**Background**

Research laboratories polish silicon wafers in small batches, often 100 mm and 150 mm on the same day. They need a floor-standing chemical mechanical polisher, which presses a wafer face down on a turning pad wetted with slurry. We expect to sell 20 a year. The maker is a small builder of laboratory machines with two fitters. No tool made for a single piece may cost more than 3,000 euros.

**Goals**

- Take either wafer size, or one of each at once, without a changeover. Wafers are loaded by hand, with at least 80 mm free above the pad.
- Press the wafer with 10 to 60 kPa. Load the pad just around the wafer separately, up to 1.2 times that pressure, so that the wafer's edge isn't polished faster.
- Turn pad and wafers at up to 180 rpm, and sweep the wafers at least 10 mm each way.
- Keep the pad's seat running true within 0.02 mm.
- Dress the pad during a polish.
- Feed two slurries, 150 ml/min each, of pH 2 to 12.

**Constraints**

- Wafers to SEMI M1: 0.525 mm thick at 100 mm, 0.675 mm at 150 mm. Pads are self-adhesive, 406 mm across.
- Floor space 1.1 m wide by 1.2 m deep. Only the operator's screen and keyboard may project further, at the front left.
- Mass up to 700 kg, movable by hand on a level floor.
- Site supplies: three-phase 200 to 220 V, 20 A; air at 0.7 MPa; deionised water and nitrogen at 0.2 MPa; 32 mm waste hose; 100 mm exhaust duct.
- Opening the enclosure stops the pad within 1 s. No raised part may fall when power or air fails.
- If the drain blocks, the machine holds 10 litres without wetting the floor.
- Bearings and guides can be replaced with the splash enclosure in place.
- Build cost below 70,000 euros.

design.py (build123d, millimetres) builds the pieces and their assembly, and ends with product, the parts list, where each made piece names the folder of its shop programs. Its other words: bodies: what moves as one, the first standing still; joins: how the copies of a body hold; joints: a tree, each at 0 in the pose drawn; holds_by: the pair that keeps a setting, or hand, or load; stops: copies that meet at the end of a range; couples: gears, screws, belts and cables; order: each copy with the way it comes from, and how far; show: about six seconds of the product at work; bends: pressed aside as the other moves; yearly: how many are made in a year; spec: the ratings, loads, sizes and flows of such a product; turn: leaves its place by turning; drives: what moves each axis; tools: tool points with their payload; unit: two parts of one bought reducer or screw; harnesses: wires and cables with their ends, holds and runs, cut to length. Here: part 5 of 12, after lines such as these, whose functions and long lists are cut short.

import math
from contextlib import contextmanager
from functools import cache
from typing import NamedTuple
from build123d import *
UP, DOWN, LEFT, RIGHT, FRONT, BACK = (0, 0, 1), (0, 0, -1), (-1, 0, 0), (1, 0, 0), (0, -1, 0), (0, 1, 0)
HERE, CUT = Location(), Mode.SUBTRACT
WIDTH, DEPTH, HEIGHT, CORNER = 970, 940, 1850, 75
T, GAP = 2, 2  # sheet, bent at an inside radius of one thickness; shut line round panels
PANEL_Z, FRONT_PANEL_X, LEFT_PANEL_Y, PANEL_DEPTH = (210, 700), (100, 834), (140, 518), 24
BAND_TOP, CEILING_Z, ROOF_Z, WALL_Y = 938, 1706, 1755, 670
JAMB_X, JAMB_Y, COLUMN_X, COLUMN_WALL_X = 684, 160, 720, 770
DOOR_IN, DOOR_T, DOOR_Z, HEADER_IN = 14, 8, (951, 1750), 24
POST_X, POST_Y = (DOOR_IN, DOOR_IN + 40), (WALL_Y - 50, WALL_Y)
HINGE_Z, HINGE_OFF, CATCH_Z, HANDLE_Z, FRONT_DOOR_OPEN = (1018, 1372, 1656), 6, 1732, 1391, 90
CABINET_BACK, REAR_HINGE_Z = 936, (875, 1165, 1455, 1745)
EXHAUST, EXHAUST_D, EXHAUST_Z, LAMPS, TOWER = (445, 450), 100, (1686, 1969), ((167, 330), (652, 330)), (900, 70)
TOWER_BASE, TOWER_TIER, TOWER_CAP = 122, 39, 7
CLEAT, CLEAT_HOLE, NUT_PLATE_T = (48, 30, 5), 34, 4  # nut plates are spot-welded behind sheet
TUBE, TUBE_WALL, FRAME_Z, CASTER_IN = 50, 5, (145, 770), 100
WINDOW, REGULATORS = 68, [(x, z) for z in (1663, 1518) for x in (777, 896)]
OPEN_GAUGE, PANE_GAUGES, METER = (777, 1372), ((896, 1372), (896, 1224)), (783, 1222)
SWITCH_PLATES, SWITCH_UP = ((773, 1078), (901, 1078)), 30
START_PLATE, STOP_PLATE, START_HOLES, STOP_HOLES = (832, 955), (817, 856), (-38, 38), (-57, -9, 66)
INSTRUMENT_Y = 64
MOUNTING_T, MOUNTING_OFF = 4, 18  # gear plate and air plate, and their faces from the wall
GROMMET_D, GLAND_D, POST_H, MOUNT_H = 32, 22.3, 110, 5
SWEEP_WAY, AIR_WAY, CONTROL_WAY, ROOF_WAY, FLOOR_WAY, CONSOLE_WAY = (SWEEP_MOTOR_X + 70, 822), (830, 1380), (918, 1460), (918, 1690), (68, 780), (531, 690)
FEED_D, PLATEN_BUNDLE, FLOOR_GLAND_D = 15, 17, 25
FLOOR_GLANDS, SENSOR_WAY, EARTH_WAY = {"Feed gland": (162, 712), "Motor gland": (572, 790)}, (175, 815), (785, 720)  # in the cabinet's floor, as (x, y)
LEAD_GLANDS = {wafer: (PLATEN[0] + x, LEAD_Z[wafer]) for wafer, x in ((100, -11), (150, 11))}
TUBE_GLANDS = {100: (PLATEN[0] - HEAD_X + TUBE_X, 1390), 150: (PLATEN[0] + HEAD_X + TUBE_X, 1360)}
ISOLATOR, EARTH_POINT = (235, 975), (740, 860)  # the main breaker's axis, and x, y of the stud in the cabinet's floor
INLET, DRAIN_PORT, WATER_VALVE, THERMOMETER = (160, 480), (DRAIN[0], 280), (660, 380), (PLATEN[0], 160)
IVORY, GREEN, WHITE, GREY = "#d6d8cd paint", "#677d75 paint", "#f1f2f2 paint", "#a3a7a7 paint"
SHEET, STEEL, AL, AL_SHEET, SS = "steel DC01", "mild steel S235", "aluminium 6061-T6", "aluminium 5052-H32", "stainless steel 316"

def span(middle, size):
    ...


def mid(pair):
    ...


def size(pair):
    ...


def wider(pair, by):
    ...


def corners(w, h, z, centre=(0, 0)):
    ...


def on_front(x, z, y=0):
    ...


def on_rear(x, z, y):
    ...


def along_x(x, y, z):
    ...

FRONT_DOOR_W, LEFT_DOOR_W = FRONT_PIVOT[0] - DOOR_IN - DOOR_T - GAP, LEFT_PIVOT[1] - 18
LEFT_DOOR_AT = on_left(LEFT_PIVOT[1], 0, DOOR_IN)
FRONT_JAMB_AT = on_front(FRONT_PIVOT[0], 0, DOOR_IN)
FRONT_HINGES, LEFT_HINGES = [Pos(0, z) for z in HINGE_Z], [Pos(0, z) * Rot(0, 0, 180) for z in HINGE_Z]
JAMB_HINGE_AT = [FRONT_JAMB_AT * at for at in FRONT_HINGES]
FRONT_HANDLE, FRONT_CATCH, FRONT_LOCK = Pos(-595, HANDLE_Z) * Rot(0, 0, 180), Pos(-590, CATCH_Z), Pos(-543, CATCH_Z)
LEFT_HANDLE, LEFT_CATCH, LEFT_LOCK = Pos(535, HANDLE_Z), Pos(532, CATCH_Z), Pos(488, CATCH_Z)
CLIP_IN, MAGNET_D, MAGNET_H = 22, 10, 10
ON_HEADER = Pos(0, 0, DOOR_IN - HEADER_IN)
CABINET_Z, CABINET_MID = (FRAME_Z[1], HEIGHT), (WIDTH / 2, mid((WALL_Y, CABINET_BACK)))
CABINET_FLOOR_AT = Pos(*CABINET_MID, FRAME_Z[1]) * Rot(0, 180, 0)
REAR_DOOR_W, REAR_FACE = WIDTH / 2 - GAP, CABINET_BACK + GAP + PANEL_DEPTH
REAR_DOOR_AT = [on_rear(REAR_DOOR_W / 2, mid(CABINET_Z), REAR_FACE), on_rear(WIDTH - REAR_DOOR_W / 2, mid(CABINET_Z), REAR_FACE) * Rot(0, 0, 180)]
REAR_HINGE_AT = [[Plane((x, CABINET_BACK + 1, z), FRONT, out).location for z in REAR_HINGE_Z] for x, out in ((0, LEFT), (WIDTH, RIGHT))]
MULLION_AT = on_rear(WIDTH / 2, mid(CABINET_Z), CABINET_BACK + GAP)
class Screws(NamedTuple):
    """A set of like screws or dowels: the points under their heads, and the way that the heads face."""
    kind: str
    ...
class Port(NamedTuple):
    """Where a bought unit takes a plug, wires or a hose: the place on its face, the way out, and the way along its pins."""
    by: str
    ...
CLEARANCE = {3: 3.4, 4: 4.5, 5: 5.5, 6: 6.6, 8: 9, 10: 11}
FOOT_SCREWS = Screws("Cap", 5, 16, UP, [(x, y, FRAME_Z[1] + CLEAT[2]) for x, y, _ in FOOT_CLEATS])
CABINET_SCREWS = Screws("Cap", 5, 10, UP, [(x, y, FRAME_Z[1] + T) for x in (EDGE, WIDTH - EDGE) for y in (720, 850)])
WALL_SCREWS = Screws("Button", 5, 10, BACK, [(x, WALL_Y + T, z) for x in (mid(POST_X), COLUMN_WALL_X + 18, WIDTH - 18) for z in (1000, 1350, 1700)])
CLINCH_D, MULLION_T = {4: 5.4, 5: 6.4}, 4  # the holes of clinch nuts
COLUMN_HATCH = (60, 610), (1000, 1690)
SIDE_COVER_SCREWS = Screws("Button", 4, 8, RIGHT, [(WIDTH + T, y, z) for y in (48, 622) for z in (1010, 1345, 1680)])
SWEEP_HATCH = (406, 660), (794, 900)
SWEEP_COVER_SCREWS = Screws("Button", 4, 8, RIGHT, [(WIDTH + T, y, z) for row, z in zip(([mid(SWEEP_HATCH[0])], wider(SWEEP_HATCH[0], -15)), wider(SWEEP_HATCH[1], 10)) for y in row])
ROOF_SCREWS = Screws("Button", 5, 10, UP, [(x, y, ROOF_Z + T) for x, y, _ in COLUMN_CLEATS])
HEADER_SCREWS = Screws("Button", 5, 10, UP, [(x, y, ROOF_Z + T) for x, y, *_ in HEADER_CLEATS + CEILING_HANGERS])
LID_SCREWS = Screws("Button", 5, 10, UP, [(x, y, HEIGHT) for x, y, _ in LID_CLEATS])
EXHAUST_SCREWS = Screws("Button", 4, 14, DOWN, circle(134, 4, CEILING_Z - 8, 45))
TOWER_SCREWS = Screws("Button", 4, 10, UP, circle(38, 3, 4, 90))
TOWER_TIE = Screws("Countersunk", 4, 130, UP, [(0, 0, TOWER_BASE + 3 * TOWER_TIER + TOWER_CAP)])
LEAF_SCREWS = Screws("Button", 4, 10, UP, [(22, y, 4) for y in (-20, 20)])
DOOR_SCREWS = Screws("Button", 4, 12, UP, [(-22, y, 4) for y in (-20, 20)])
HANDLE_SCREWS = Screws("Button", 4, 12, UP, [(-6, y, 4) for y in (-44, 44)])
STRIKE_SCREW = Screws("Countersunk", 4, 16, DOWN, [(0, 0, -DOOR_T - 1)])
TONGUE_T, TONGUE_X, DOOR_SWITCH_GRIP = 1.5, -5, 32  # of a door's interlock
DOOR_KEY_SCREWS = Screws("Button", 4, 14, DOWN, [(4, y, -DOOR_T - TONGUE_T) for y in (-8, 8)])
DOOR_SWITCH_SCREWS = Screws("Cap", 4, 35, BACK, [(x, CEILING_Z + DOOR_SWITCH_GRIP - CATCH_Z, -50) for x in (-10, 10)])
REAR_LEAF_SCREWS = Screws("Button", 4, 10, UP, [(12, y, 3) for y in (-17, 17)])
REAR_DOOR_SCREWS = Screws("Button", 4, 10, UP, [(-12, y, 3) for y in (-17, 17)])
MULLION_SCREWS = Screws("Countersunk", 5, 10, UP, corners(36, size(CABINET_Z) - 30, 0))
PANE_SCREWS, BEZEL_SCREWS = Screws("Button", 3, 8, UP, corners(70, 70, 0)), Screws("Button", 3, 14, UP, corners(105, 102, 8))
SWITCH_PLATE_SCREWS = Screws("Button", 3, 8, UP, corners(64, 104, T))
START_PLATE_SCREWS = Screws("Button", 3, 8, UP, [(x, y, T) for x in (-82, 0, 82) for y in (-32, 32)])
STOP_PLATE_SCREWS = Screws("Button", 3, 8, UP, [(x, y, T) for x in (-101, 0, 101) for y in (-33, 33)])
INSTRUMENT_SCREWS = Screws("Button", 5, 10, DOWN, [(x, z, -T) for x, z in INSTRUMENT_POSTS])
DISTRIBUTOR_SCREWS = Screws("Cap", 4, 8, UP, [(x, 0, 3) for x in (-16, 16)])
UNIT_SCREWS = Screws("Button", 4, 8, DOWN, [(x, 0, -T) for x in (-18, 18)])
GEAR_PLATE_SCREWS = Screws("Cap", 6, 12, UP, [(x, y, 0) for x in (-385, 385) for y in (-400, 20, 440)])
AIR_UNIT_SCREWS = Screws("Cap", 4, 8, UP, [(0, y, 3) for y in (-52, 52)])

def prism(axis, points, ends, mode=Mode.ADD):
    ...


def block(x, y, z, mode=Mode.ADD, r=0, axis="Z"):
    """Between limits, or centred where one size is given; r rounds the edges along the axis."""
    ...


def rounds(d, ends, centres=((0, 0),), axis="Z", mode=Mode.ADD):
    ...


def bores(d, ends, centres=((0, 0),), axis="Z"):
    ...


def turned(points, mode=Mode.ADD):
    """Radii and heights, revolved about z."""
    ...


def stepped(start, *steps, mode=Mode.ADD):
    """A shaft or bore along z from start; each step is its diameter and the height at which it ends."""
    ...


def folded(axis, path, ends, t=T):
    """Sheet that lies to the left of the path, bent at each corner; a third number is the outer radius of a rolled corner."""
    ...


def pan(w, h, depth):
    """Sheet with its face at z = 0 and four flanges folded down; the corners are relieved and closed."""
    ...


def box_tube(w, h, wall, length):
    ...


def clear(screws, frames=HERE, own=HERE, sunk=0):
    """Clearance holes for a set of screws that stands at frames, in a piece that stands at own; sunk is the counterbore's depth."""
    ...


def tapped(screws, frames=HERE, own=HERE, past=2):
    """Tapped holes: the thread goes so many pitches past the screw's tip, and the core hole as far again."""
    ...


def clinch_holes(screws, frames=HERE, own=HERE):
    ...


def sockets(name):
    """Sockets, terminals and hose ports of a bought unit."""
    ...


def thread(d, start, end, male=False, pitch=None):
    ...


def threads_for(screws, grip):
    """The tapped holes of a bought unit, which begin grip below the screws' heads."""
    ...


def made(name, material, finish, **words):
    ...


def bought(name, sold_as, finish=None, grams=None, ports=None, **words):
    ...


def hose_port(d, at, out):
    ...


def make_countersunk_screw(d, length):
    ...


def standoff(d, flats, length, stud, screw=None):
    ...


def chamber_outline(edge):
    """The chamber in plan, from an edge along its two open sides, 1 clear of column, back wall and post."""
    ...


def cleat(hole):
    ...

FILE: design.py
@made("Foot cleat", STEEL, GREEN)
def make_foot_cleat():
    return cleat(CLEARANCE[FOOT_SCREWS.d])


@made("Tapped cleat", STEEL, GREEN)
def make_tapped_cleat():
    return cleat(5)


def pillar(length, tap, d=14):  # welded at its foot
    with BuildPart() as part:
        rounds(d, (0, length))
        chamfer(part.edges().filter_by(GeomType.CIRCLE), 0.5)
        tapped(Screws("Cap", tap, 9, UP, [(0, 0, length)]), past=1.5)
    return part.part


@made("Ceiling hanger", STEEL, IVORY)
def make_ceiling_hanger():
    return pillar(ROOF_Z - CEILING_Z - T, 5)


@made("Instrument pillar", STEEL, GREEN)
def make_instrument_pillar():
    return pillar(INSTRUMENT_Y - T, 5)


@made("Plate boss", STEEL, IVORY)
def make_plate_boss():
    return pillar(MOUNTING_OFF - MOUNTING_T, 6, 20)


WRAP = [(0, WALL_Y), (0, 0, CORNER), (WIDTH, 0), (WIDTH, WALL_Y)]
CONTROLS = [(STOP_PLATE, 180, 48, STOP_PLATE_SCREWS), (START_PLATE, 130, 48, START_PLATE_SCREWS), (METER, 94, 94, BEZEL_SCREWS),
            *[(at, 50, 98, SWITCH_PLATE_SCREWS) for at in SWITCH_PLATES]]


def control_openings(controls, ends, holes):
    for (x, z), w, h, screws in controls:
        block(span(x, w), ends, span(z, h), CUT, 2, "Y")
        holes(screws, on_front(x, z))


@made("Deck surround", SHEET, GREEN)
def make_deck_surround():
    with BuildPart() as part:
        folded("Z", WRAP, (FRAME_Z[1], BAND_TOP))
        control_openings(CONTROLS[:2], (0, T), clear)
        block((WIDTH - T, WIDTH), *SWEEP_HATCH, CUT, 5, "X")
        clinch_holes(SWEEP_COVER_SCREWS)
    return part.part


@made("Sweep cover", SHEET, GREEN)
def make_sweep_cover():
    with BuildPart() as part:
        block((WIDTH, WIDTH + T), wider(SWEEP_HATCH[0], 8), wider(SWEEP_HATCH[1], 20), r=8, axis="X")
        clear(SWEEP_COVER_SCREWS)
    return part.part


@made("Column front", SHEET, GREEN)
def make_column_front():
    openings = [(at, WINDOW, WINDOW) for at in (*REGULATORS, OPEN_GAUGE)] + [(at, 60, 60) for at in PANE_GAUGES]
    with BuildPart() as part:
        folded("Z", [(COLUMN_X, DOOR_IN), (COLUMN_X, 0), (WIDTH, 0), (WIDTH, WALL_Y), (WIDTH - 30, WALL_Y)], (BAND_TOP, ROOF_Z - GAP))
        for (x, z), w, h in openings:
            block(span(x, w), (0, T), span(z, h), CUT, 2, "Y")
        block((WIDTH - T, WIDTH), *COLUMN_HATCH, CUT, 10, "X")
        clear(PANE_SCREWS, [on_front(*at) for at in PANE_GAUGES])
        control_openings(CONTROLS[1:], (0, T), clear)
        clinch_holes(SIDE_COVER_SCREWS)
        clinch_holes(WALL_SCREWS)
    return part.part


@made("Control nut plate", STEEL, GREEN)
def make_control_nut_plate():
    y, fold, right = (T, T + BEZEL_SCREWS.d), COLUMN_X + 2 * T + 1, SWITCH_PLATES[1][0] + 40
    (left, foot), step, (inner, top) = (STOP_PLATE[0] - 109, STOP_PLATE[1] - 41), SWITCH_PLATES[1][1] + 60, (METER[0] + 60, METER[1] + 59)
    with BuildPart() as part:
        prism("Y", [(left, foot, 4), (right, foot, 4), (right, step, 4), (inner, step, 4), (inner, top, 4), (fold, top, 4),
                    (fold, BAND_TOP - 30, 4), (left, BAND_TOP - 30, 4)], y)
        control_openings(CONTROLS, y, tapped)
    return part.part


@made("Column jamb", SHEET, GREEN)
def make_column_jamb():
    with BuildPart() as part:
        folded("Z", [(COLUMN_WALL_X, JAMB_Y), (JAMB_X, JAMB_Y), (JAMB_X, DOOR_IN), (COLUMN_X + 10, DOOR_IN)], (BAND_TOP, ROOF_Z - GAP))
        clear(LEAF_SCREWS, JAMB_HINGE_AT)
    return part.part


def strip_at(hinges, screws):
    """Behind the sheet, midway between the first and the last hinge, on the line of their screws."""
    return Pos((hinges[-1].position - hinges[0].position) / 2) * hinges[0] * Pos(screws.points[0][0], 0, -T)


def nut_strip(hinges, screws):
    with BuildPart() as part:
        block(12, hinges[-1].position.Z - hinges[0].position.Z + 60, (-NUT_PLATE_T, 0), r=3)
        tapped(screws, hinges, strip_at(hinges, screws))
    return part.part


@made("Jamb nut strip", STEEL, GREEN)
def make_jamb_nut_strip():
    return nut_strip(JAMB_HINGE_AT, LEAF_SCREWS)


@made("Column wall", SHEET, GREEN)
def make_column_wall():
    with BuildPart() as part:
        folded("Z", [(COLUMN_WALL_X + 30, WALL_Y), (COLUMN_WALL_X, WALL_Y), (COLUMN_WALL_X, JAMB_Y - 10)], (BAND_TOP - 30, ROOF_Z - GAP))
        clinch_holes(WALL_SCREWS)
    return part.part


@made("Column cover", SHEET, GREEN)
def make_column_cover():
    with BuildPart() as part:
        block((WIDTH, WIDTH + T), (36, 634), (976, 1714), r=8, axis="X")
        clear(SIDE_COVER_SCREWS)
    return part.part


DOOR_POST_AT = Pos(mid(POST_X), mid(POST_Y), FRAME_Z[1])


@made("Door post", STEEL, GREEN)
def make_door_post():
    with BuildPart() as part:
        box_tube(size(POST_X), size(POST_Y), TUBE_WALL, ROOF_Z - CLEAT[2] - FRAME_Z[1])
        tapped(LEAF_SCREWS, [LEFT_DOOR_AT * at for at in LEFT_HINGES], DOOR_POST_AT)
        tapped(WALL_SCREWS, own=DOOR_POST_AT)
    return part.part


@made("Roof fascia", SHEET, GREEN)
def make_roof_fascia():
    with BuildPart() as part:
        folded("Z", WRAP, (ROOF_Z, HEIGHT))
    return part.part


def roof_plan(edge):
    return [(edge, edge, CORNER - edge), (WIDTH - edge, edge, T), (WIDTH - edge, WALL_Y - 0.5), (edge, WALL_Y - 0.5)]


@made("Roof soffit", SHEET, GREEN)
def make_roof_soffit():
    z = (ROOF_Z, ROOF_Z + T)
    with BuildPart() as part:
        prism("Z", roof_plan(T), z)
        for x in ((90, 770), (830, 910)):
            block(x, (90, 610), z, CUT, 20)
        clear(ROOF_SCREWS)
        clear(HEADER_SCREWS)
    return part.part


@made("Roof lid", SHEET, GREEN)
def make_roof_lid():
    z = (HEIGHT - T, HEIGHT)
    with BuildPart() as part:
        prism("Z", roof_plan(T + 0.5), z)
        bores(EXHAUST_D + 2, z, [EXHAUST])
        bores(14, z, [TOWER])
        clear(LID_SCREWS)
        clinch_holes(TOWER_SCREWS, Pos(*TOWER, HEIGHT))
    return part.part


@made("Name plate", "acrylic", "#dcdde6 plastic")
def make_name_plate():
    with BuildPart() as part:
        block(290, 82, (0, 2), r=2)
    return part.part


CATCH_AT = [FRONT_JAMB_AT * FRONT_CATCH * ON_HEADER, LEFT_DOOR_AT * LEFT_CATCH * ON_HEADER]
LOCK_AT = [FRONT_JAMB_AT * FRONT_LOCK * ON_HEADER, LEFT_DOOR_AT * LEFT_LOCK * ON_HEADER]


@made("Header", SHEET, IVORY)
def make_header():
    with BuildPart() as part:
        folded("Z", [(HEADER_IN, POST_Y[0] - 1), (HEADER_IN, HEADER_IN, CORNER - HEADER_IN), (JAMB_X - 1, HEADER_IN)], (CEILING_Z, ROOF_Z))
        with Locations(*CATCH_AT):
            Cylinder(7, 10, mode=CUT)
        with Locations(*LOCK_AT):
            Box(22, 34, 10, mode=CUT)
    return part.part


@made("Ceiling", SHEET, WHITE)
def make_ceiling():
    z = (CEILING_Z, CEILING_Z + T)
    with BuildPart() as part:
        prism("Z", chamber_outline(HEADER_IN + T), z)
        bores(EXHAUST_D + 1, z, [EXHAUST])
        bores(110, z, LAMPS)
        bores(GLAND_D, z, [THERMOMETER])
        clinch_holes(EXHAUST_SCREWS, Pos(*EXHAUST))
        clinch_holes(DOOR_SWITCH_SCREWS, LOCK_AT)
    return part.part


@made("Exhaust pipe", "PVC", "#dfe1db plastic")
def make_exhaust_pipe():  # spigot for 100 mm duct
    with BuildPart() as part:
        rounds(EXHAUST_D, EXHAUST_Z)
        bores(EXHAUST_D - 6, EXHAUST_Z)
    return part.part


@made("Exhaust flange", "PVC", "#dfe1db plastic")
def make_exhaust_flange():
    z = (CEILING_Z - 8, CEILING_Z)
    with BuildPart() as part:
        rounds(160, z)
        bores(EXHAUST_D, z)
        clear(EXHAUST_SCREWS)
    return part.part


@bought("Downlight", "LED downlight 24 V 6 W IP65 with spring clips, 110 cut-out", "white plastic", 160, ports={"lead": Port("lead", (0, -54.5, 16), FRONT)})
def make_downlight():
    with BuildPart() as part:
        turned([(0, -8), (52, -8), (66, -4), (68, 0), (55, 0), (55, T), (55.6, T), (54.5, 8), (54.5, 24), (0, 24)])
    return part.part


@bought("Pad thermometer", "infrared thermocouple, type K, 15:1, M22x1.5", "stainless steel", 70, threads=[thread(22, (0, 0, 0), (0, 0, -30), True, 1.5)],
        ports={"lead": Port("lead", (0, 0, -44), DOWN)})
def make_pad_thermometer():
    with BuildPart() as part:
        stepped(-44, (8, -36), (22, 0), (26, 1.5))
        bores(12, (-2, 1.5))
    return part.part


TOWER_LAMP = "LED signal tower 40 mm, three tiers, 24 V 3 W, pole mount"


@bought("Tower base", TOWER_LAMP, "#d5d5d0 plastic", 200, threads=threads_for(TOWER_TIE, 3 * TOWER_TIER + TOWER_CAP),
        ports={"plug": Port("M8 4", (0, 0, 0), DOWN)})
def make_tower_base():
    with BuildPart() as part:
        turned([(0, 0), (24, 0), (24, 4), (12, 4), (12, 12), (8.5, 12), (8.5, 56), (12, 58), (13, 68), (20, 69, 2), (20, TOWER_BASE), (0, TOWER_BASE)])
        clear(TOWER_SCREWS)
        tapped(TOWER_TIE, past=1)
        sockets("Tower base")
    return part.part


@bought("Green lens", TOWER_LAMP, "#0fae8c plastic", 35)
def make_tower_lens():
    with BuildPart() as part:
        ribs = [p for z in range(6, TOWER_TIER - 4, 9) for p in ((20, z - 1), (19.4, z), (20, z + 1))]
        turned([(2.1, 0), (20, 0), *ribs, (20, TOWER_TIER), (2.1, TOWER_TIER)])
    return part.part


bought("Amber lens", TOWER_LAMP, "#eda414 plastic", 35)
bought("Red lens", TOWER_LAMP, "#cf1512 plastic", 35)


@bought("Tower cap", TOWER_LAMP, "#d5d5d0 plastic", 8)
def make_tower_cap():
    with BuildPart() as part:
        turned([(0, 0), (20, 0), (20, TOWER_CAP, 3), (0, TOWER_CAP)])
        clear(TOWER_TIE, own=Pos(0, 0, TOWER_BASE + 3 * TOWER_TIER))
    return part.part


@bought("Tower tie screw", "centre screw M4 of the signal tower, supplied with it", "zinc steel", 13, threads=[thread(4, (0, 0, -3), (0, 0, -TOWER_TIE.length), True)])
def make_tower_tie_screw():
    return make_countersunk_screw(TOWER_TIE.d, TOWER_TIE.length)

# Clear doors; z = 0 is the outer face and x = 0 the hinge line

def clear_door(x, hinges, handle, catch, lock):
    with BuildPart() as part:
        block(x, DOOR_Z, (-DOOR_T, 0), r=3)
        tapped(DOOR_SCREWS, hinges)
        tapped(HANDLE_SCREWS, handle)
        clear(DOOR_KEY_SCREWS, lock)
        with Locations(catch):
            Hole(5)
    return part.part


@made("Front door", "PC", "clear")
def make_front_door():
    return clear_door((-FRONT_DOOR_W, -GAP), FRONT_HINGES, FRONT_HANDLE, FRONT_CATCH, FRONT_LOCK)


@made("Left door", "PC", "clear")
def make_left_door():
    return clear_door((GAP, LEFT_DOOR_W), LEFT_HINGES, LEFT_HANDLE, LEFT_CATCH, LEFT_LOCK)


def frame_leaf(w, h, t, screws):
    with BuildPart() as part:
        block((1, w), h, (0, t), r=2)
        rounds(11, span(0, h), [(0, HINGE_OFF)], "Y")
        block(13, h / 2, (0, 12), CUT)
        rounds(5, span(0, h / 2), [(0, HINGE_OFF)], "Y")
        clear(screws)
    return part.part


def door_leaf(w, h, t, screws):
    with BuildPart() as part:
        block((-w, -6.5), h, (0, t), r=2)
        block((-7, -1), h / 2 - 0.1, (0, t))
        rounds(11, span(0, h / 2 - 0.1), [(0, HINGE_OFF)], "Y")
        bores(5.1, span(0, h / 2), [(0, HINGE_OFF)], "Y")
        clear(screws)
    return part.part


HINGE = "stainless butt hinge 60 x 68"


@bought("Hinge frame leaf", HINGE, "stainless steel", 60, material="stainless steel 304")
def make_hinge_frame_leaf():
    return frame_leaf(34, 60, 4, LEAF_SCREWS)


@bought("Hinge door leaf", HINGE, "stainless steel", 55, material="stainless steel 304")
def make_hinge_door_leaf():
    return door_leaf(34, 60, 4, DOOR_SCREWS)


@bought("Door pull", "chromed finger pull 104 x 40", "chrome", 90, material="zinc")
def make_door_pull():
    with BuildPart() as part:
        block(40, 104, (0, 4), r=3)
        folded("Y", [(18, 4), (18, 24, 10), (-12, 24)], span(0, 80), 3)
        clear(HANDLE_SCREWS)
    return part.part


@bought("Magnet catch", "round clip-in magnetic catch 14 mm, 30 N", "nickel", 12)
def make_magnet_catch():
    with BuildPart() as part:
        stepped(-14, (14, 0), (18, 1))
    return part.part


@made("Catch strike", "stainless steel 430", "stainless steel")
def make_catch_strike():
    with BuildPart() as part:
        stepped(-DOOR_T - 1, (18, -DOOR_T), (9.9, -3))
        clear(STRIKE_SCREW)
    return part.part


@made("Strike button", "stainless steel 303", "stainless steel")
def make_strike_button():
    with BuildPart() as part:
        turned([(0, 0), (8, 0), (8, 13, 3), (0, 13)])
        tapped(STRIKE_SCREW)
    return part.part


@bought("Sill magnet", f"MAGNET {MAGNET_D}x{MAGNET_H}", "nickel")
def make_sill_magnet():
    with BuildPart() as part:
        rounds(MAGNET_D, (0, MAGNET_H))
    return part.part


@bought("Strike clip", "push-on strike clip for 8 mm glass doors", "stainless steel", 4, material="stainless steel 430")
def make_strike_clip():
    t, high = 0.8, 10
    with BuildPart() as part:
        block(20, (-t, high), wider((-DOOR_T, 0), t))
        fillet(part.edges().filter_by(Axis.Z).group_by(Axis.Y)[-1], 7)
        block(20, (0, high), (-DOOR_T, 0), CUT)
    return part.part


@bought("Door switch", "key-operated safety switch 24 V, two positive-break contacts", "#8c1218 plastic", 90, ports={"lead": Port("lead", (0, 0, -73), DOWN)})
def make_door_switch():  # it lies on the ceiling, its head behind a window of the header
    with BuildPart() as part:
        block(31, (CEILING_Z + T - CATCH_Z, 18), (-73, -T - 1), r=2, axis="Y")
        block(span(TONGUE_X, 6), 24, (-28, 0), CUT)
        clear(DOOR_SWITCH_SCREWS, sunk=12)
    return part.part


@bought("Interlock key", "angled key for a safety interlock", "stainless steel", 9, material="stainless steel 304")
def make_interlock_key():
    tip = -DOOR_T - 26
    with BuildPart() as part:
        folded("Y", [(9, -DOOR_T), (TONGUE_X - TONGUE_T / 2, -DOOR_T), (TONGUE_X - TONGUE_T / 2, tip)], span(0, 22), TONGUE_T)
        block((-1, 9), 28, (-DOOR_T - TONGUE_T, -DOOR_T), r=2)
        for y in (-5, 5):
            block(span(TONGUE_X, TONGUE_T), span(y, 7), (tip + 3, tip + 20), CUT)
        clear(DOOR_KEY_SCREWS)
    return part.part


# Instruments; z = 0 is the face that each is mounted on
DISTRIBUTOR_AT = [Pos(836, z, -T) * Rot(0, 180, 0) for z in (1338, 1535)]


@made("Instrument plate", SHEET, "#2b2f38 paint")
def make_instrument_plate():
    with BuildPart() as part:
        prism("Z", [(738, 1290, 5), (850, 1290, 5), (850, 1170, 5), (958, 1170, 5), (958, 1735, 5), (738, 1735, 5)], (-T, 0))
        for x, z in REGULATORS:
            block(span(x, 44), (z - 81, z - 38), (-T, 0), CUT, 4)
        for x, z in (OPEN_GAUGE, *PANE_GAUGES):
            block(span(x, 18), span(z, 38), (-T, 0), CUT, 4)
            block(span(x, 56), (z - 58, z - 25), (-T, 0), CUT, 3)  # fingers reach the knob from inside the column
        clear(INSTRUMENT_SCREWS)
        clear(UNIT_SCREWS, [Pos(*at) for at in (*REGULATORS, OPEN_GAUGE, *PANE_GAUGES)])
        clinch_holes(DISTRIBUTOR_SCREWS, DISTRIBUTOR_AT)
    return part.part


# The membranes take 6 to 69 kPa; the ring chambers take up to 150 kPa, and the conditioner's cylinders 500 kPa
REGULATOR, RING_REGULATOR, CONDITIONER_REGULATOR = (f"electro-pneumatic regulator with display, 24 V 3 W, 0-{kpa} kPa, supply to 0.7 MPa" for kpa in (100, 200, 500))
REGULATOR_PORTS = {"plug": Port("M8 3", (0, -46, 0), DOWN), "in": hose_port(4, (-13, -72, 0), DOWN), "out": hose_port(4, (13, -72, 0), DOWN)}
REGULATOR_COPIES = ["Ring regulator-1", "Regulator-1", "Conditioner regulator-1", "Regulator-2"]


@bought("Regulator", REGULATOR, "#b9bdc2 plastic", 330, threads=threads_for(UNIT_SCREWS, T), ports=REGULATOR_PORTS)
@bought("Ring regulator", RING_REGULATOR, "#b9bdc2 plastic", 330, threads=threads_for(UNIT_SCREWS, T), ports=REGULATOR_PORTS)
@bought("Conditioner regulator", CONDITIONER_REGULATOR, "#b9bdc2 plastic", 330, threads=threads_for(UNIT_SCREWS, T), ports=REGULATOR_PORTS)
def make_regulator():
    with BuildPart() as part:
        block(50, (-34, 12), (0, 52), r=4)
        block(50, (-85, -34), (0, 50), r=2)
        tapped(UNIT_SCREWS, past=1)
        sockets("Regulator")
    return part.part


@bought("Regulator display", REGULATOR, "#7d2a32 plastic", 0.5)
@bought("Ring regulator display", RING_REGULATOR, "#7d2a32 plastic", 0.5)
@bought("Conditioner regulator display", CONDITIONER_REGULATOR, "#7d2a32 plastic", 0.5)
def make_regulator_display():
    with BuildPart() as part:
        block(26, (-11, 4), (52, 53))
    return part.part


GAUGE = "precision air regulator with 40 mm gauge, 0-0.7 MPa"


@bought("Gauge regulator", GAUGE, "#30343a paint", 260, threads=threads_for(UNIT_SCREWS, T),
        ports={"in": hose_port(6, (0, -10, 0), DOWN), "out": hose_port(6, (0, 10, 0), DOWN)})
def make_gauge_regulator():
    with BuildPart() as part:
        block(46, 44, (0, 36), r=4)
        rounds(28, (-58, -22), [(0, 18)], "Y")
        rounds(42, (36, 55))
        bores(37, (52, 55))
        tapped(UNIT_SCREWS, past=1)
        sockets("Gauge regulator")
    return part.part


@bought("Gauge dial", GAUGE, "white plastic", 5)
def make_gauge_dial():
    with BuildPart() as part:
        stepped(52, (37, 53), (5, 54.5))
        prism("Z", [(-1, 1), (1, -1), (10, 10)], (53, 54))
        with Locations((0, 0, 53)), PolarLocations(15.5, 8, -45, 270, endpoint=True):
            Box(4, 0.8, 0.6, mode=CUT)
    return part.part


def distributor(name, length=90):
    with BuildPart() as part:
        block(44, 12, (0, 3), r=3)
        block(20, (-45, length - 45), (0, 22), r=4)
        clear(DISTRIBUTOR_SCREWS)
        sockets(name)
    return part.part


@bought("Main distributor", "push-in distributor, three ports for 6 mm tube", "#e6e6e2 plastic", 35,
        ports={name: hose_port(6, (0, y, 22), UP) for name, y in (("in", -11), (1, 11), (3, -33))})
def make_main_distributor():
    return distributor("Main distributor")


@bought("Head distributor", "push-in distributor, one port for 6 mm and five for 4 mm tube", "#e6e6e2 plastic", 35,
        ports={"in": hose_port(6, (0, -36, 22), UP), **{k + 1: hose_port(4, (0, 36 - 18 * k, 22), UP) for k in range(4)}, 5: hose_port(4, (0, 54, 22), UP)})
def make_head_distributor():
    return distributor("Head distributor", 108)


@made("Gauge pane", "acrylic", "clear")
def make_gauge_pane():
    with BuildPart() as part:
        block(82, 82, (-T - 6, -T), r=4)
        tapped(PANE_SCREWS)
    return part.part


@made("Meter bezel", AL, WHITE)
def make_meter_bezel():
    with BuildPart() as part:
        block(116, 113, (0, 8), r=3)
        chamfer(part.edges().group_by(Axis.Z)[-1], 1.5)
        block(92, 92, (0, 8), CUT, 2)  # DIN 43700 cut-out for 96 x 96
        clear(BEZEL_SCREWS)
    return part.part


PANEL_METER = "pad temperature indicator 96 x 96, 24 V 5 W, with panel clips"


@bought("Meter", PANEL_METER, "#25272d plastic", 300,
        ports={"supply": Port("ferrule", (15, -25, -70), DOWN, RIGHT, 4, 7), "sensor": Port("ferrule", (25, 25, -70), DOWN, RIGHT, 2, 7)})
def make_meter():
    with BuildPart() as part:
        block(96, 96, (0, 5), r=3)
        block(92, 92, (-70, 0), r=2)
        prism("X", [(-46.6, -8), (46.6, -8), (46, -16), (-46, -16)], span(0, 20))  # clips
        for x in range(-30, 31, 20):
            block(span(x, 12), (-40, -32), (5, 6), r=2)
        sockets("Meter")
    return part.part


@bought("Meter display", PANEL_METER, "#5c2329 plastic", 1)
def make_meter_display():
    with BuildPart() as part:
        block(66, 21, (5, 5.6))
    return part.part


def face_plate(w, h, screws, squares=(), buttons=()):
    with BuildPart() as part:
        block(w, h, (0, T), r=3)
        for y in squares:
            block(27, span(y, 27), (0, T), CUT)
        if buttons:
            bores(22.3, (0, T), [(x, 0) for x in buttons])  # IEC 60947-5-1
        clear(screws)
    return part.part


@made("Vacuum plate", AL_SHEET, "#d3d6d8 paint")
def make_vacuum_plate():
    return face_plate(78, 118, SWITCH_PLATE_SCREWS, squares=[SWITCH_UP])


@made("Pressure plate", AL_SHEET, "#d3d6d8 paint")
def make_pressure_plate():
    return face_plate(78, 118, SWITCH_PLATE_SCREWS, squares=[SWITCH_UP, -SWITCH_UP])


@made("Start plate", AL_SHEET, "#d3d6d8 paint")
def make_start_plate():
    return face_plate(178, 78, START_PLATE_SCREWS, buttons=START_HOLES)


@made("Stop plate", AL_SHEET, "#d3d6d8 paint")
def make_stop_plate():
    return face_plate(214, 78, STOP_PLATE_SCREWS, buttons=STOP_HOLES)


PRESSURE_SWITCH = "digital pressure and vacuum switch 30 x 30, 24 V, with panel clip"


@bought("Pressure switch", PRESSURE_SWITCH, "#c4c4c6 plastic", 45, ports={"tube": hose_port(4, (0, -5, -28), DOWN), "lead": Port("lead", (0, 8, -28), DOWN)})
def make_pressure_switch():
    with BuildPart() as part:
        block(31, 31, (0, 5), r=2)
        block(27, 27, (-28, 0))
        rounds(5, (5, 6), [(x, -9) for x in (-9, 0, 9)])
        sockets("Pressure switch")
    return part.part


@bought("Pressure display", PRESSURE_SWITCH, "#55222a plastic", 0.3)
def make_pressure_display():
    with BuildPart() as part:
        block(25, (-3, 12), (5, 5.6))
    return part.part


BUTTON_THREAD, BUTTON_PORTS = [thread(22, (0, 0, 0), (0, 0, -14), True, 1.5)], {"terminals": Port("ferrule", (0, 0, -48), DOWN, RIGHT, 4, 3.5)}


def button_body():
    stepped(-14, (22, 0), (29, 9))
    block(15, 15, (-48, -14))
    sockets("Selector")


@bought("Selector", "illuminated selector switch 22 mm, 24 V", "#0f2e24 plastic", 45, threads=BUTTON_THREAD, ports=BUTTON_PORTS)
def make_selector():
    with BuildPart() as part:
        button_body()
        rounds(25, (9, 14))
        block(8, 25, (14, 27), r=3)
    return part.part


PUSH_BUTTON = "illuminated push button 22 mm, 24 V"


@bought("Push button", PUSH_BUTTON, "black plastic", 40, threads=BUTTON_THREAD, ports=BUTTON_PORTS)
def make_push_button():
    with BuildPart() as part:
        button_body()
    return part.part


@bought("Green cap", PUSH_BUTTON, "#12925c plastic", 3)
def make_button_cap():
    with BuildPart() as part:
        turned([(0, 9), (11.5, 9), (11.5, 16, 2), (0, 16)])
    return part.part


bought("Yellow cap", PUSH_BUTTON, "#e6bd12 plastic", 3)


@bought("Emergency stop", "emergency stop button 22 mm, two break contacts, turn to release", "#dc1f1f plastic", 70, threads=BUTTON_THREAD, ports=BUTTON_PORTS)
def make_emergency_stop():
    with BuildPart() as part:
        button_body()
        turned([(0, 9), (11, 9), (11, 18), (19, 18), (19, 30, 5), (0, 32)])
    return part.part


@bought("Stop guard", "guard ring for emergency stop, SEMI S2", "#f9a11b plastic", 45, material="PC")
def make_stop_guard():
    with BuildPart() as part:
        turned([(11.2, 0), (40, 0), (40, 36), (36, 36), (35, 2), (11.2, 2)])
        prism("X", [(-14, 14, 6), (14, 14, 6), (22, 38), (-22, 38)], span(0, 90), CUT)
        prism("Y", [(-8, 24, 5), (8, 24, 5), (14, 38), (-14, 38)], span(0, 90), CUT)
    return part.part


# Air plate in the column, as seen from the right
AIR_PLATE_AT = along_x(COLUMN_WALL_X + T + MOUNTING_OFF, 400, 1340)
AIR_PLATE_SCREWS = Screws("Cap", 6, 12, UP, corners(340, 580, 0))
AIR_UNITS = [(name, Pos(x, y) * Rot(0, 0, turn)) for name, x, y, turn in (
    ("Filter regulator", 70, -215, 90), ("Dump valve", -155, 20, 0), ("Valve manifold", -1, 200, 0), ("Vacuum ejector", -110, -125, 0),
    ("Water trap", 10, -91, 90), ("Water trap", 122, -45, 90), ("Left ring regulator", -90, 277, 90))]


@made("Air plate", STEEL, "zinc steel")
def make_air_plate():
    with BuildPart() as part:
        block(370, 610, (-MOUNTING_T, 0), r=6)
        clear(AIR_PLATE_SCREWS)
        tapped(AIR_UNIT_SCREWS, [at for _, at in AIR_UNITS])
    return part.part


def air_unit_foot():
    block(30, 118, (0, 3), r=4)
    clear(AIR_UNIT_SCREWS)


@bought("Filter regulator", "air filter regulator G1/4, 5 um, 0.05-0.7 MPa, on bracket", "#cfd0cc paint", 420,
        ports={"in": hose_port(8, (0, -26, 40), FRONT), "out": hose_port(6, (0, 26, 40), BACK)})
def make_filter_regulator():
    with BuildPart() as part:
        air_unit_foot()
        block(44, 52, (3, 66), r=5)
        rounds(44, (-115, -22), [(0, 42)], "X")
        rounds(36, (22, 44), [(0, 40)], "X")
        sockets("Filter regulator")
    return part.part


@bought("Dump valve", "soft-start and dump valve G1/4 with two outlets, 24 V 2 W, on bracket", "#cfd0cc paint", 320,
        ports={"in": hose_port(6, (-26, 0, 40), LEFT), "out": hose_port(6, (26, 0, 40), RIGHT), "heads": hose_port(6, (-26, -16, 52), LEFT),
               "coil": Port("M8 3", (0, 37, 56), UP)})
def make_dump_valve():
    with BuildPart() as part:
        air_unit_foot()
        block(52, 56, (3, 62), r=4)
        block(22, (28, 46), (20, 56), r=2)
        sockets("Dump valve")
    return part.part


VALVES = ("right lock", "right up", "right down", "right ring", "right membrane", "left lock", "left up", "left down", "left conditioner", "left ring", "left membrane")
# Each chamber has a regulator of its own, and its valve gives it that pressure. Without current the ring chambers vent, so that the rings
# stay on the pad; a membrane then stands on its own head's vacuum line, and the conditioner on the left one
CHAMBERS = ("right ring", "right membrane", "left conditioner", "left membrane")  # those whose regulators stand behind the windows
MANIFOLD_HALF = 113


@bought("Valve manifold", "manifold of eleven solenoid valves, 24 V 1 W each, five with a supply of their own, and two separate vacuum galleries", "#cfd0cc paint", 1420,
        ports={**{name: hose_port(4, (17 * k - 85, -35, 11), FRONT) for k, name in enumerate(VALVES)},
               **{f"{name} in": hose_port(4, (-MANIFOLD_HALF, 26 - 17 * (k // 2), 16 + 28 * (k % 2)), LEFT) for k, name in enumerate(CHAMBERS)},
               **{f"gauge {k}": hose_port(4, (-MANIFOLD_HALF, y, 44), LEFT) for k, y in ((2, -8), (3, -25))},
               "left ring in": hose_port(4, (MANIFOLD_HALF - 10, 35, 44), BACK), "air": hose_port(6, (10 - MANIFOLD_HALF, -35, 44), FRONT),
               "right vacuum": hose_port(6, (MANIFOLD_HALF - 10, -35, 44), FRONT), "left vacuum": hose_port(6, (MANIFOLD_HALF, -22, 44), RIGHT),
               "plug": Port("M12 12", (MANIFOLD_HALF, 0, 40), RIGHT)})
def make_valve_manifold():
    with BuildPart() as part:
        air_unit_foot()
        block(2 * MANIFOLD_HALF, 70, (3, 28))
        with Locations((0, 0, 43)), GridLocations(17, 0, len(VALVES), 1):
            Box(15, 88, 30)
        for x in (9 - MANIFOLD_HALF, MANIFOLD_HALF - 9):
            block(span(x, 18), 70, (28, 56))
        sockets("Valve manifold")
    return part.part


@bought("Left ring regulator", "electro-pneumatic regulator on bracket, 24 V 3 W, 0-200 kPa, supply to 0.7 MPa", "#b9bdc2 plastic", 330,
        ports={"in": hose_port(4, (0, 25, 44), BACK), "out": hose_port(4, (0, -25, 44), FRONT), "plug": Port("M8 3", (0, 0, 85), UP)})
def make_left_ring_regulator():
    with BuildPart() as part:
        air_unit_foot()
        block(50, 50, (3, 85), r=4)
        sockets("Left ring regulator")
    return part.part


# One station for each head, fed ahead of dump valve and safety relay, so that it works with the doors open. With its supply valve on, it chucks;
# its non-return valve keeps the vacuum when power or air fails. The release valve feeds the head's side of that, throttled against the open silencer
# to 3 kPa, and pushes the wafer out; with both valves off again, the membrane lies flat to take the next
@bought("Vacuum ejector", "two-station vacuum ejector, -85 kPa, each station with silencer, non-return valve, supply valve and throttled release valve, 24 V 1 W each", "#55585c plastic", 380,
        ports={"air": hose_port(6, (-10, 20, 42), LEFT), "gauge": hose_port(4, (-10, -30, 20), LEFT),
               "right vacuum": hose_port(6, (30, 34, 42), RIGHT), "left vacuum": hose_port(6, (12, 44, 42), BACK),
               "right coils": Port("M8 3", (20, 0, 70), UP), "left coils": Port("M8 3", (0, 0, 70), UP)})
def make_vacuum_ejector():
    with BuildPart() as part:
        air_unit_foot()
        block((-10, 30), 88, (3, 70), r=2)
        sockets("Vacuum ejector")
    return part.part


@bought("Water trap", "water separator for vacuum lines, on bracket", "#cfd0cc plastic", 260,
        ports={"in": hose_port(6, (0, -28, 42), FRONT), "out": hose_port(6, (0, 28, 42), BACK)})
def make_water_trap():
    with BuildPart() as part:
        air_unit_foot()
        block(40, 56, (3, 68), r=5)
        rounds(48, (-110, -20), [(0, 42)], "X")
        sockets("Water trap")
    return part.part


# Electrical cabinet

@made("Cabinet shell", SHEET, "#dfe1da paint")
def make_cabinet_shell():
    with BuildPart() as part:
        folded("Z", [(0, CABINET_BACK), (0, WALL_Y), (WIDTH, WALL_Y), (WIDTH, CABINET_BACK)], CABINET_Z)
        bores(GROMMET_D, (WALL_Y, WALL_Y + T), (SWEEP_WAY, AIR_WAY, CONTROL_WAY, ROOF_WAY), "Y")
        bores(GLAND_D, (WALL_Y, WALL_Y + T), (*LEAD_GLANDS.values(), *TUBE_GLANDS.values()), "Y")
        clear(WALL_SCREWS)
        for hinges in REAR_HINGE_AT:
            clear(REAR_LEAF_SCREWS, hinges)
    return part.part


@made("Hinge nut strip", STEEL, IVORY)
def make_hinge_nut_strip():
    return nut_strip(REAR_HINGE_AT[0], REAR_LEAF_SCREWS)


CABINET_PAN, FAN_X = (WIDTH - 2 * T, CABINET_BACK - WALL_Y - 2 * T, 24), 250
FAN_SCREWS = Screws("Button", 4, 12, UP, corners(105, 105, 0, (FAN_X, 0)))
EYE_HOLE_D, EYE_HOLES = 11, [(x, -70) for x in span(0, WIDTH - 60)]  # for M10 eye bolts, over the cabinet's centre of weight


@made("Cabinet floor", SHEET, IVORY)
def make_cabinet_floor():  # parts the electrics from the wet base
    with BuildPart() as part:
        pan(*CABINET_PAN)
        for d, ways in ((GROMMET_D, [FLOOR_WAY]), (GLAND_D, (SENSOR_WAY, EARTH_WAY)), (FLOOR_GLAND_D + 0.3, FLOOR_GLANDS.values()), (5, [EARTH_POINT])):
            bores(d, (-T, 0), [(CABINET_MID[0] - x, y - CABINET_MID[1]) for x, y in ways])
        clear(CABINET_SCREWS, own=CABINET_FLOOR_AT)
        clinch_holes(MULLION_SCREWS, MULLION_AT, CABINET_FLOOR_AT)
    return part.part


@made("Cabinet top", SHEET, IVORY)
def make_cabinet_top():
    with BuildPart() as part:
        pan(*CABINET_PAN)
        with BuildSketch():
            with Locations((FAN_X, 0)), GridLocations(0, 10, 1, 9):
                SlotOverall(92, 6)
        extrude(amount=-T, mode=CUT)
        clear(FAN_SCREWS)
        bores(EYE_HOLE_D, (-T, 0), EYE_HOLES)
        clinch_holes(MULLION_SCREWS, MULLION_AT, Pos(*CABINET_MID, HEIGHT))
    return part.part


@bought("Blind grommet", "blind grommet for an 11 mm hole in 2 mm sheet", "#dfe1da rubber", 1, material="rubber EPDM")
def make_blind_grommet():
    with BuildPart() as part:
        stepped(-T - 1.5, (EYE_HOLE_D + 1.2, -T), (EYE_HOLE_D, 0), (EYE_HOLE_D + 5, 1.5))
    return part.part


@bought("Cabinet fan", "fan 120 x 25, 24 V 4 W", "black plastic", 170, threads=threads_for(FAN_SCREWS, T),
        ports={"supply": Port("pluggable 3.81 2", (FAN_X - 60, -40, -T - 18), LEFT, BACK)})
def make_cabinet_fan():
    with BuildPart() as part:
        block(span(FAN_X, 120), 120, (-T - 25, -T), r=5)
        bores(114, (-T - 25, -T), [(FAN_X, 0)])
        rounds(44, (-T - 24, -T - 1), [(FAN_X, 0)])
        with Locations((FAN_X, 0, -T - 12.5)), PolarLocations(39, 7):
            Box(39, 22, 1.5, rotation=(40, 0, 0))
        tapped(FAN_SCREWS, past=1)
    return part.part


@made("Cabinet mullion", STEEL, IVORY)
def make_cabinet_mullion():
    with BuildPart() as part:
        block(60, size(CABINET_Z) - 10, (-MULLION_T, 0))
        clear(MULLION_SCREWS)
    return part.part


REAR_LATCH = Pos(50 - REAR_DOOR_W / 2, 0)


@made("Rear door", SHEET, IVORY)
def make_rear_door():
    with BuildPart() as part:
        pan(REAR_DOOR_W, size(CABINET_Z) - GAP, PANEL_DEPTH)
        with Locations(REAR_LATCH):
            Hole(22.3 / 2)
        clear(REAR_DOOR_SCREWS, REAR_HINGE_AT[0], REAR_DOOR_AT[0])
    return part.part


ISOLATOR_AT, ISOLATOR_SHAFT, ISOLATOR_SCREWS = on_rear(*ISOLATOR, REAR_FACE), 8, Screws("Button", 4, 14, UP, corners(54, 54, 8))
AIR_FILTER_AT, AIR_FILTER_HOLE = on_rear(360, 880, REAR_FACE), 125  # the fan draws the room's air in here


@made("Isolator door", SHEET, IVORY)
def make_isolator_door():
    with BuildPart() as part:
        add(make_rear_door())
        with Locations(REAR_DOOR_AT[0].inverse() * ISOLATOR_AT):
            Hole(12.5)
        with Locations(REAR_DOOR_AT[0].inverse() * AIR_FILTER_AT):
            Box(AIR_FILTER_HOLE, AIR_FILTER_HOLE, 4 * T, mode=CUT)
        clinch_holes(ISOLATOR_SCREWS, ISOLATOR_AT, REAR_DOOR_AT[0])
    return part.part


@bought("Air filter", "clip-in louvred cabinet filter IP54 with mat, 125 cut-out", "#dfe1da plastic", 150, material="ABS V0")
def make_air_filter():
    hole = AIR_FILTER_HOLE
    with BuildPart() as part:
        block(hole + 23, hole + 23, (0, 5), r=4)
        block(hole - 0.2, hole - 0.2, (-18, 0))
        prism("Y", [(-hole / 2 - 0.6, -T), (hole / 2 + 0.6, -T), (hole / 2 - 1, -12), (1 - hole / 2, -12)], span(0, 40))  # barbs
        block(hole - 4, hole - 4, (-18, 2), CUT)
        with Locations((0, 0, 3.5)), GridLocations(0, 12, 1, 9):
            Box(hole - 12, 6, 10, rotation=(35, 0, 0), mode=CUT)
    return part.part


ISOLATOR_HANDLE = "padlockable door-coupling rotary handle; the door opens only when it is off"


@bought("Isolator plate", ISOLATOR_HANDLE, "#e6bd12 plastic", 60, material="PA6-GF30")
def make_isolator_plate():
    with BuildPart() as part:
        block(68, 68, (0, 8), r=6)
        rounds(24, (-PANEL_DEPTH, 0))
        block(ISOLATOR_SHAFT + 1.5, ISOLATOR_SHAFT + 1.5, (-PANEL_DEPTH, -10), CUT)
        turned([(0, -PANEL_DEPTH), (9, -PANEL_DEPTH), (0, 9 - PANEL_DEPTH)], CUT)
        clear(ISOLATOR_SCREWS)
    return part.part


@bought("Isolator knob", ISOLATOR_HANDLE, "#cf1512 plastic", 30, material="PA6-GF30")
def make_isolator_knob():
    with BuildPart() as part:
        turned([(0, 8), (28, 8), (28, 16, 3), (0, 16)])
        block(12, 54, (14, 34), r=4)
        bores(7, span(0, 12), [(18, 25)], "X")  # for a padlock
    return part.part


CABINET_HINGE = "stainless butt hinge 50 x 38"


@bought("Cabinet hinge frame leaf", CABINET_HINGE, "stainless steel", 35, material="stainless steel 304")
def make_cabinet_hinge_frame_leaf():
    return frame_leaf(19, 50, 3, REAR_LEAF_SCREWS)


@bought("Cabinet hinge door leaf", CABINET_HINGE, "stainless steel", 30, material="stainless steel 304")
def make_cabinet_hinge_door_leaf():
    return door_leaf(19, 50, 3, REAR_DOOR_SCREWS)


def on_gear_plate(x, z):
    return WIDTH / 2 - x, z - mid(CABINET_Z)


# On the gear plate, as seen from behind: mains below, drives in the middle, 24 V above
(BREAKER_X, MAINS_RAIL_Y), BREAKER_DEPTH = on_gear_plate(*ISOLATOR), 75
MAINS_RAIL_AT, CONTROL_RAIL_AT, BOARD_AT = Pos(0, MAINS_RAIL_Y), Pos(200, 265), Pos(-150, 265, 20)
RAIL_LENGTH, DUCT_LENGTH, SLOT_PITCH, TERMINAL_Z = {"mains": 700, "control": 380}, 720, 25, 30
DIN_RAIL_SCREWS = {name: Screws("Button", 4, 8, UP, [(x, 0, 1) for x in (0, *span(0, length - 30))]) for name, length in RAIL_LENGTH.items()}
LARGE_DRIVE_AT, SMALL_DRIVE_AT, SUPPLY_AT = Pos(-100, -105), [Pos(x, -105) for x in (150, 75, 275)], Pos(-225, -105)  # left head, right head, sweep
TRUNKING_AT = [Pos(-50, -440), *[Pos(0, y) for y in (-230, 150, 380)]]
TRUNKING_SCREWS = Screws("Button", 4, 8, UP, [(x, 0, 2) for x in (-330, 0, 330)])
DRIVE_SCREWS = Screws("Cap", 4, 12, UP, [(0, y, 4) for y in (-84, 84)])
GEAR_POSTS = Screws("Post", 6, 8, UP, [(-112, -395, 0), (367, -380, 0)])
MAINS_UNITS = {"Inlet terminals": [325], "Main breaker": [BREAKER_X], "Mains filter": [175], "Contactor": [100, 50], "Drive breaker": [0], "Branch breaker": [-50],
               "Terminal strip": [-175], "Earth terminals": [-300]}
CONTROL_UNITS = {"Safety relay": [-125], "Controller": [35]}

# The interface board: fuses, drivers for valves and lamps, and two stepper drivers. For each plug its place, its edge and its nets
BOARD_SIZE, BOARD_T, BOARD_SOCKET = (280, 120), 1.6, (-10, 22)
BOARD_SCREWS = Screws("Button", 3, 8, UP, [*corners(264, 84, BOARD_T), (-57, 42, BOARD_T), (72, -42, BOARD_T)])
CHUCK_NETS = [f"{net}{k}" for k in (1, 2) for net in ("VACUUM", "RELEASE")]
OUTPUTS = [*[f"VALVE{k + 1}" for k in range(len(VALVES))], *CHUCK_NETS, "START_LAMP", "RESET_LAMP", "RINSE", "RED", "AMBER", "GREEN", "LAMPS"]
INPUTS = ["SAFE", "TUB_LEVEL", "MODE", "START", "LIGHT", "SWITCH1", "SWITCH2", "SWITCH3", "PAD_TEMP"]
CONTROLLER_NETS = ["+24L", "+24L", "GND", "GND", "PUMPS_ON", "STEP1", "STEP2", *[f"{net}_ON" for net in reversed(OUTPUTS)], *INPUTS, "SET1", "SET2", "SET3", "SET4", "SET5", "GND"]
BOARD_PLUGS = {
    "J1": (25, -1, ["+24V", "GND"]),
    "J2": (50, -1, ["+24L", "GND", "+24P", "+24S", "SAFE", "+24L", "GND"]),
    "J3": (100, -1, [*[f"PUMP{k}_{coil}" for k in (1, 2) for coil in ("A1", "A2", "B1", "B2")], "+24S", "RINSE", "+24C", "GND"]),
    "J4": (-108, -1, ["+24S", *OUTPUTS[:len(VALVES)], "+24S", "GND"]),
    "J5": (-22, -1, ["+24F", "LIGHT", "GND", "+24F", "START", "START_LAMP", "+24F", "MODE", "GND", "+24F", "RESET_LAMP", "+24F", "TUB_LEVEL", "GND"]),
    "J6": (-100, 1, [net for k in range(1, 6) for net in ("+24F", "GND", f"SET{k}")]),
    "J7": (-25, 1, [*[net for signal in INPUTS[5:] for net in ("+24F", "GND", signal)], "GND"]),
    "J8": (100, 1, ["+24F", "RED", "AMBER", "GREEN", "+24F", "LAMPS", "+24F", "LAMPS", "+24F", "GND"]),
    "J9": (-65, -1, ["+24F", *CHUCK_NETS[:2], "+24F", *CHUCK_NETS[2:]]),
}


@made("Gear plate", STEEL, "zinc steel")
def make_gear_plate():
    z = (-MOUNTING_T, 0)
    with BuildPart() as part:
        block(840, 930, z, r=6)
        bores(34, z, [on_gear_plate(*at) for at in (*LEAD_GLANDS.values(), *TUBE_GLANDS.values())])
        bores(60, z, [on_gear_plate(*AIR_WAY)])
        bores(BOARD_SCREWS.d, z, [tuple(at.position) for at in BOARD_SCREWS.places(BOARD_AT)])
        clear(GEAR_PLATE_SCREWS)
        tapped(DIN_RAIL_SCREWS["mains"], MAINS_RAIL_AT)
        tapped(DIN_RAIL_SCREWS["control"], CONTROL_RAIL_AT)
        tapped(TRUNKING_SCREWS, TRUNKING_AT)
        tapped(DRIVE_SCREWS, [LARGE_DRIVE_AT, *SMALL_DRIVE_AT, SUPPLY_AT])
        tapped(GEAR_POSTS)
    return part.part


@made("Interface board", "FR4", "green plastic")
def make_interface_board():
    with BuildPart() as part:
        block(*BOARD_SIZE, (0, BOARD_T), r=3)
        bores(3.2, (0, BOARD_T), BOARD_SCREWS.points + [(x, BOARD_SOCKET[1]) for x in span(BOARD_SOCKET[0], 63.5)])  # and the D-sub's posts
    return part.part


STANDOFF_SCREW = BOARD_SCREWS._replace(points=[(0, 0, BOARD_AT.position.Z + BOARD_T)])


@bought("Board standoff", "hexagon standoff M3 x 20, male and female", "nickel", 4, material="brass C360",
        threads=[thread(3, (0, 0, 0), (0, 0, -6), True), *threads_for(STANDOFF_SCREW, BOARD_T)])
def make_board_standoff():
    return standoff(3, 5.5, BOARD_AT.position.Z, 6, STANDOFF_SCREW)


def din_rail(name):
    half = [(13.5, 0), (13.5, 6.5), (17.5, 6.5), (17.5, 7.5), (12.5, 7.5), (12.5, 1)]
    with BuildPart() as part:
        prism("X", half + [(-y, z) for y, z in reversed(half)], span(0, RAIL_LENGTH[name]))
        clear(DIN_RAIL_SCREWS[name])
    return part.part


@bought("DIN rail", "top-hat rail EN 60715 35 x 7.5, 700 long", "zinc steel", 230, material="galvanised steel DX51D")
def make_din_rail():
    return din_rail("mains")


@bought("Short DIN rail", "top-hat rail EN 60715 35 x 7.5, 380 long", "zinc steel", 130, material="galvanised steel DX51D")
def make_short_din_rail():
    return din_rail("control")


@bought("Wiring duct", "slotted wiring duct 40 x 80, 720 long", "#8d9194 plastic", 260, material="PVC")
def make_wiring_duct():
    half = [(20, 0), (20, 74), (18.8, 74), (18.8, 77.5), (19.4, 77.5), (18.8, 80), (17.4, 80), (17.4, 73), (18, 72), (18, 2)]
    with BuildPart() as part:
        prism("X", half + [(-y, z) for y, z in reversed(half)], span(0, DUCT_LENGTH))
        with Locations((0, 0, 46)), GridLocations(SLOT_PITCH, 0, 27, 1):
            Box(14, 40, 68, mode=CUT)
        clear(TRUNKING_SCREWS)
    return part.part


@bought("Duct cover", "snap-on cover for wiring duct 40 wide, 720 long", "#8d9194 plastic", 80, material="PVC")
def make_duct_cover():
    half = [(20.6, 81.5), (20.6, 75.5), (19.4, 75.5), (18.9, 77.4), (19.5, 77.4), (19.5, 80)]
    with BuildPart() as part:
        prism("X", half + [(-y, z) for y, z in reversed(half)], span(0, DUCT_LENGTH))
    return part.part


def plate_unit(name, w, depth):
    """A unit with a finned side that is screwed to the plate."""
    with BuildPart() as part:
        block(w, 184, (0, 4), r=3)
        block(w, 150, (4, depth))
        with Locations(along_x(w / 2, 0, depth / 2)), GridLocations(0, 10, 1, depth // 10 - 4):
            Box(150, 6, 10, mode=CUT)
        clear(DRIVE_SCREWS)
        sockets(name)
    return part.part


def drive_ports(depth):
    return {"mains": Port("pluggable 5.08 3", (0, -75, TERMINAL_Z), FRONT, RIGHT), "logic": Port("pluggable 3.81 4", (0, 75, TERMINAL_Z), BACK, RIGHT),
            "bus in": Port("RJ45", (0, 75, 85), BACK, RIGHT), "bus out": Port("RJ45", (0, 75, 125), BACK, RIGHT),
            "motor": Port("pluggable 5.08 5", (0, -45, depth), UP, BACK), "encoder": Port("D-sub 9", (0, 0, depth), UP, BACK),
            "inputs": Port("pluggable 3.81 6", (0, 45, depth), UP, BACK)}
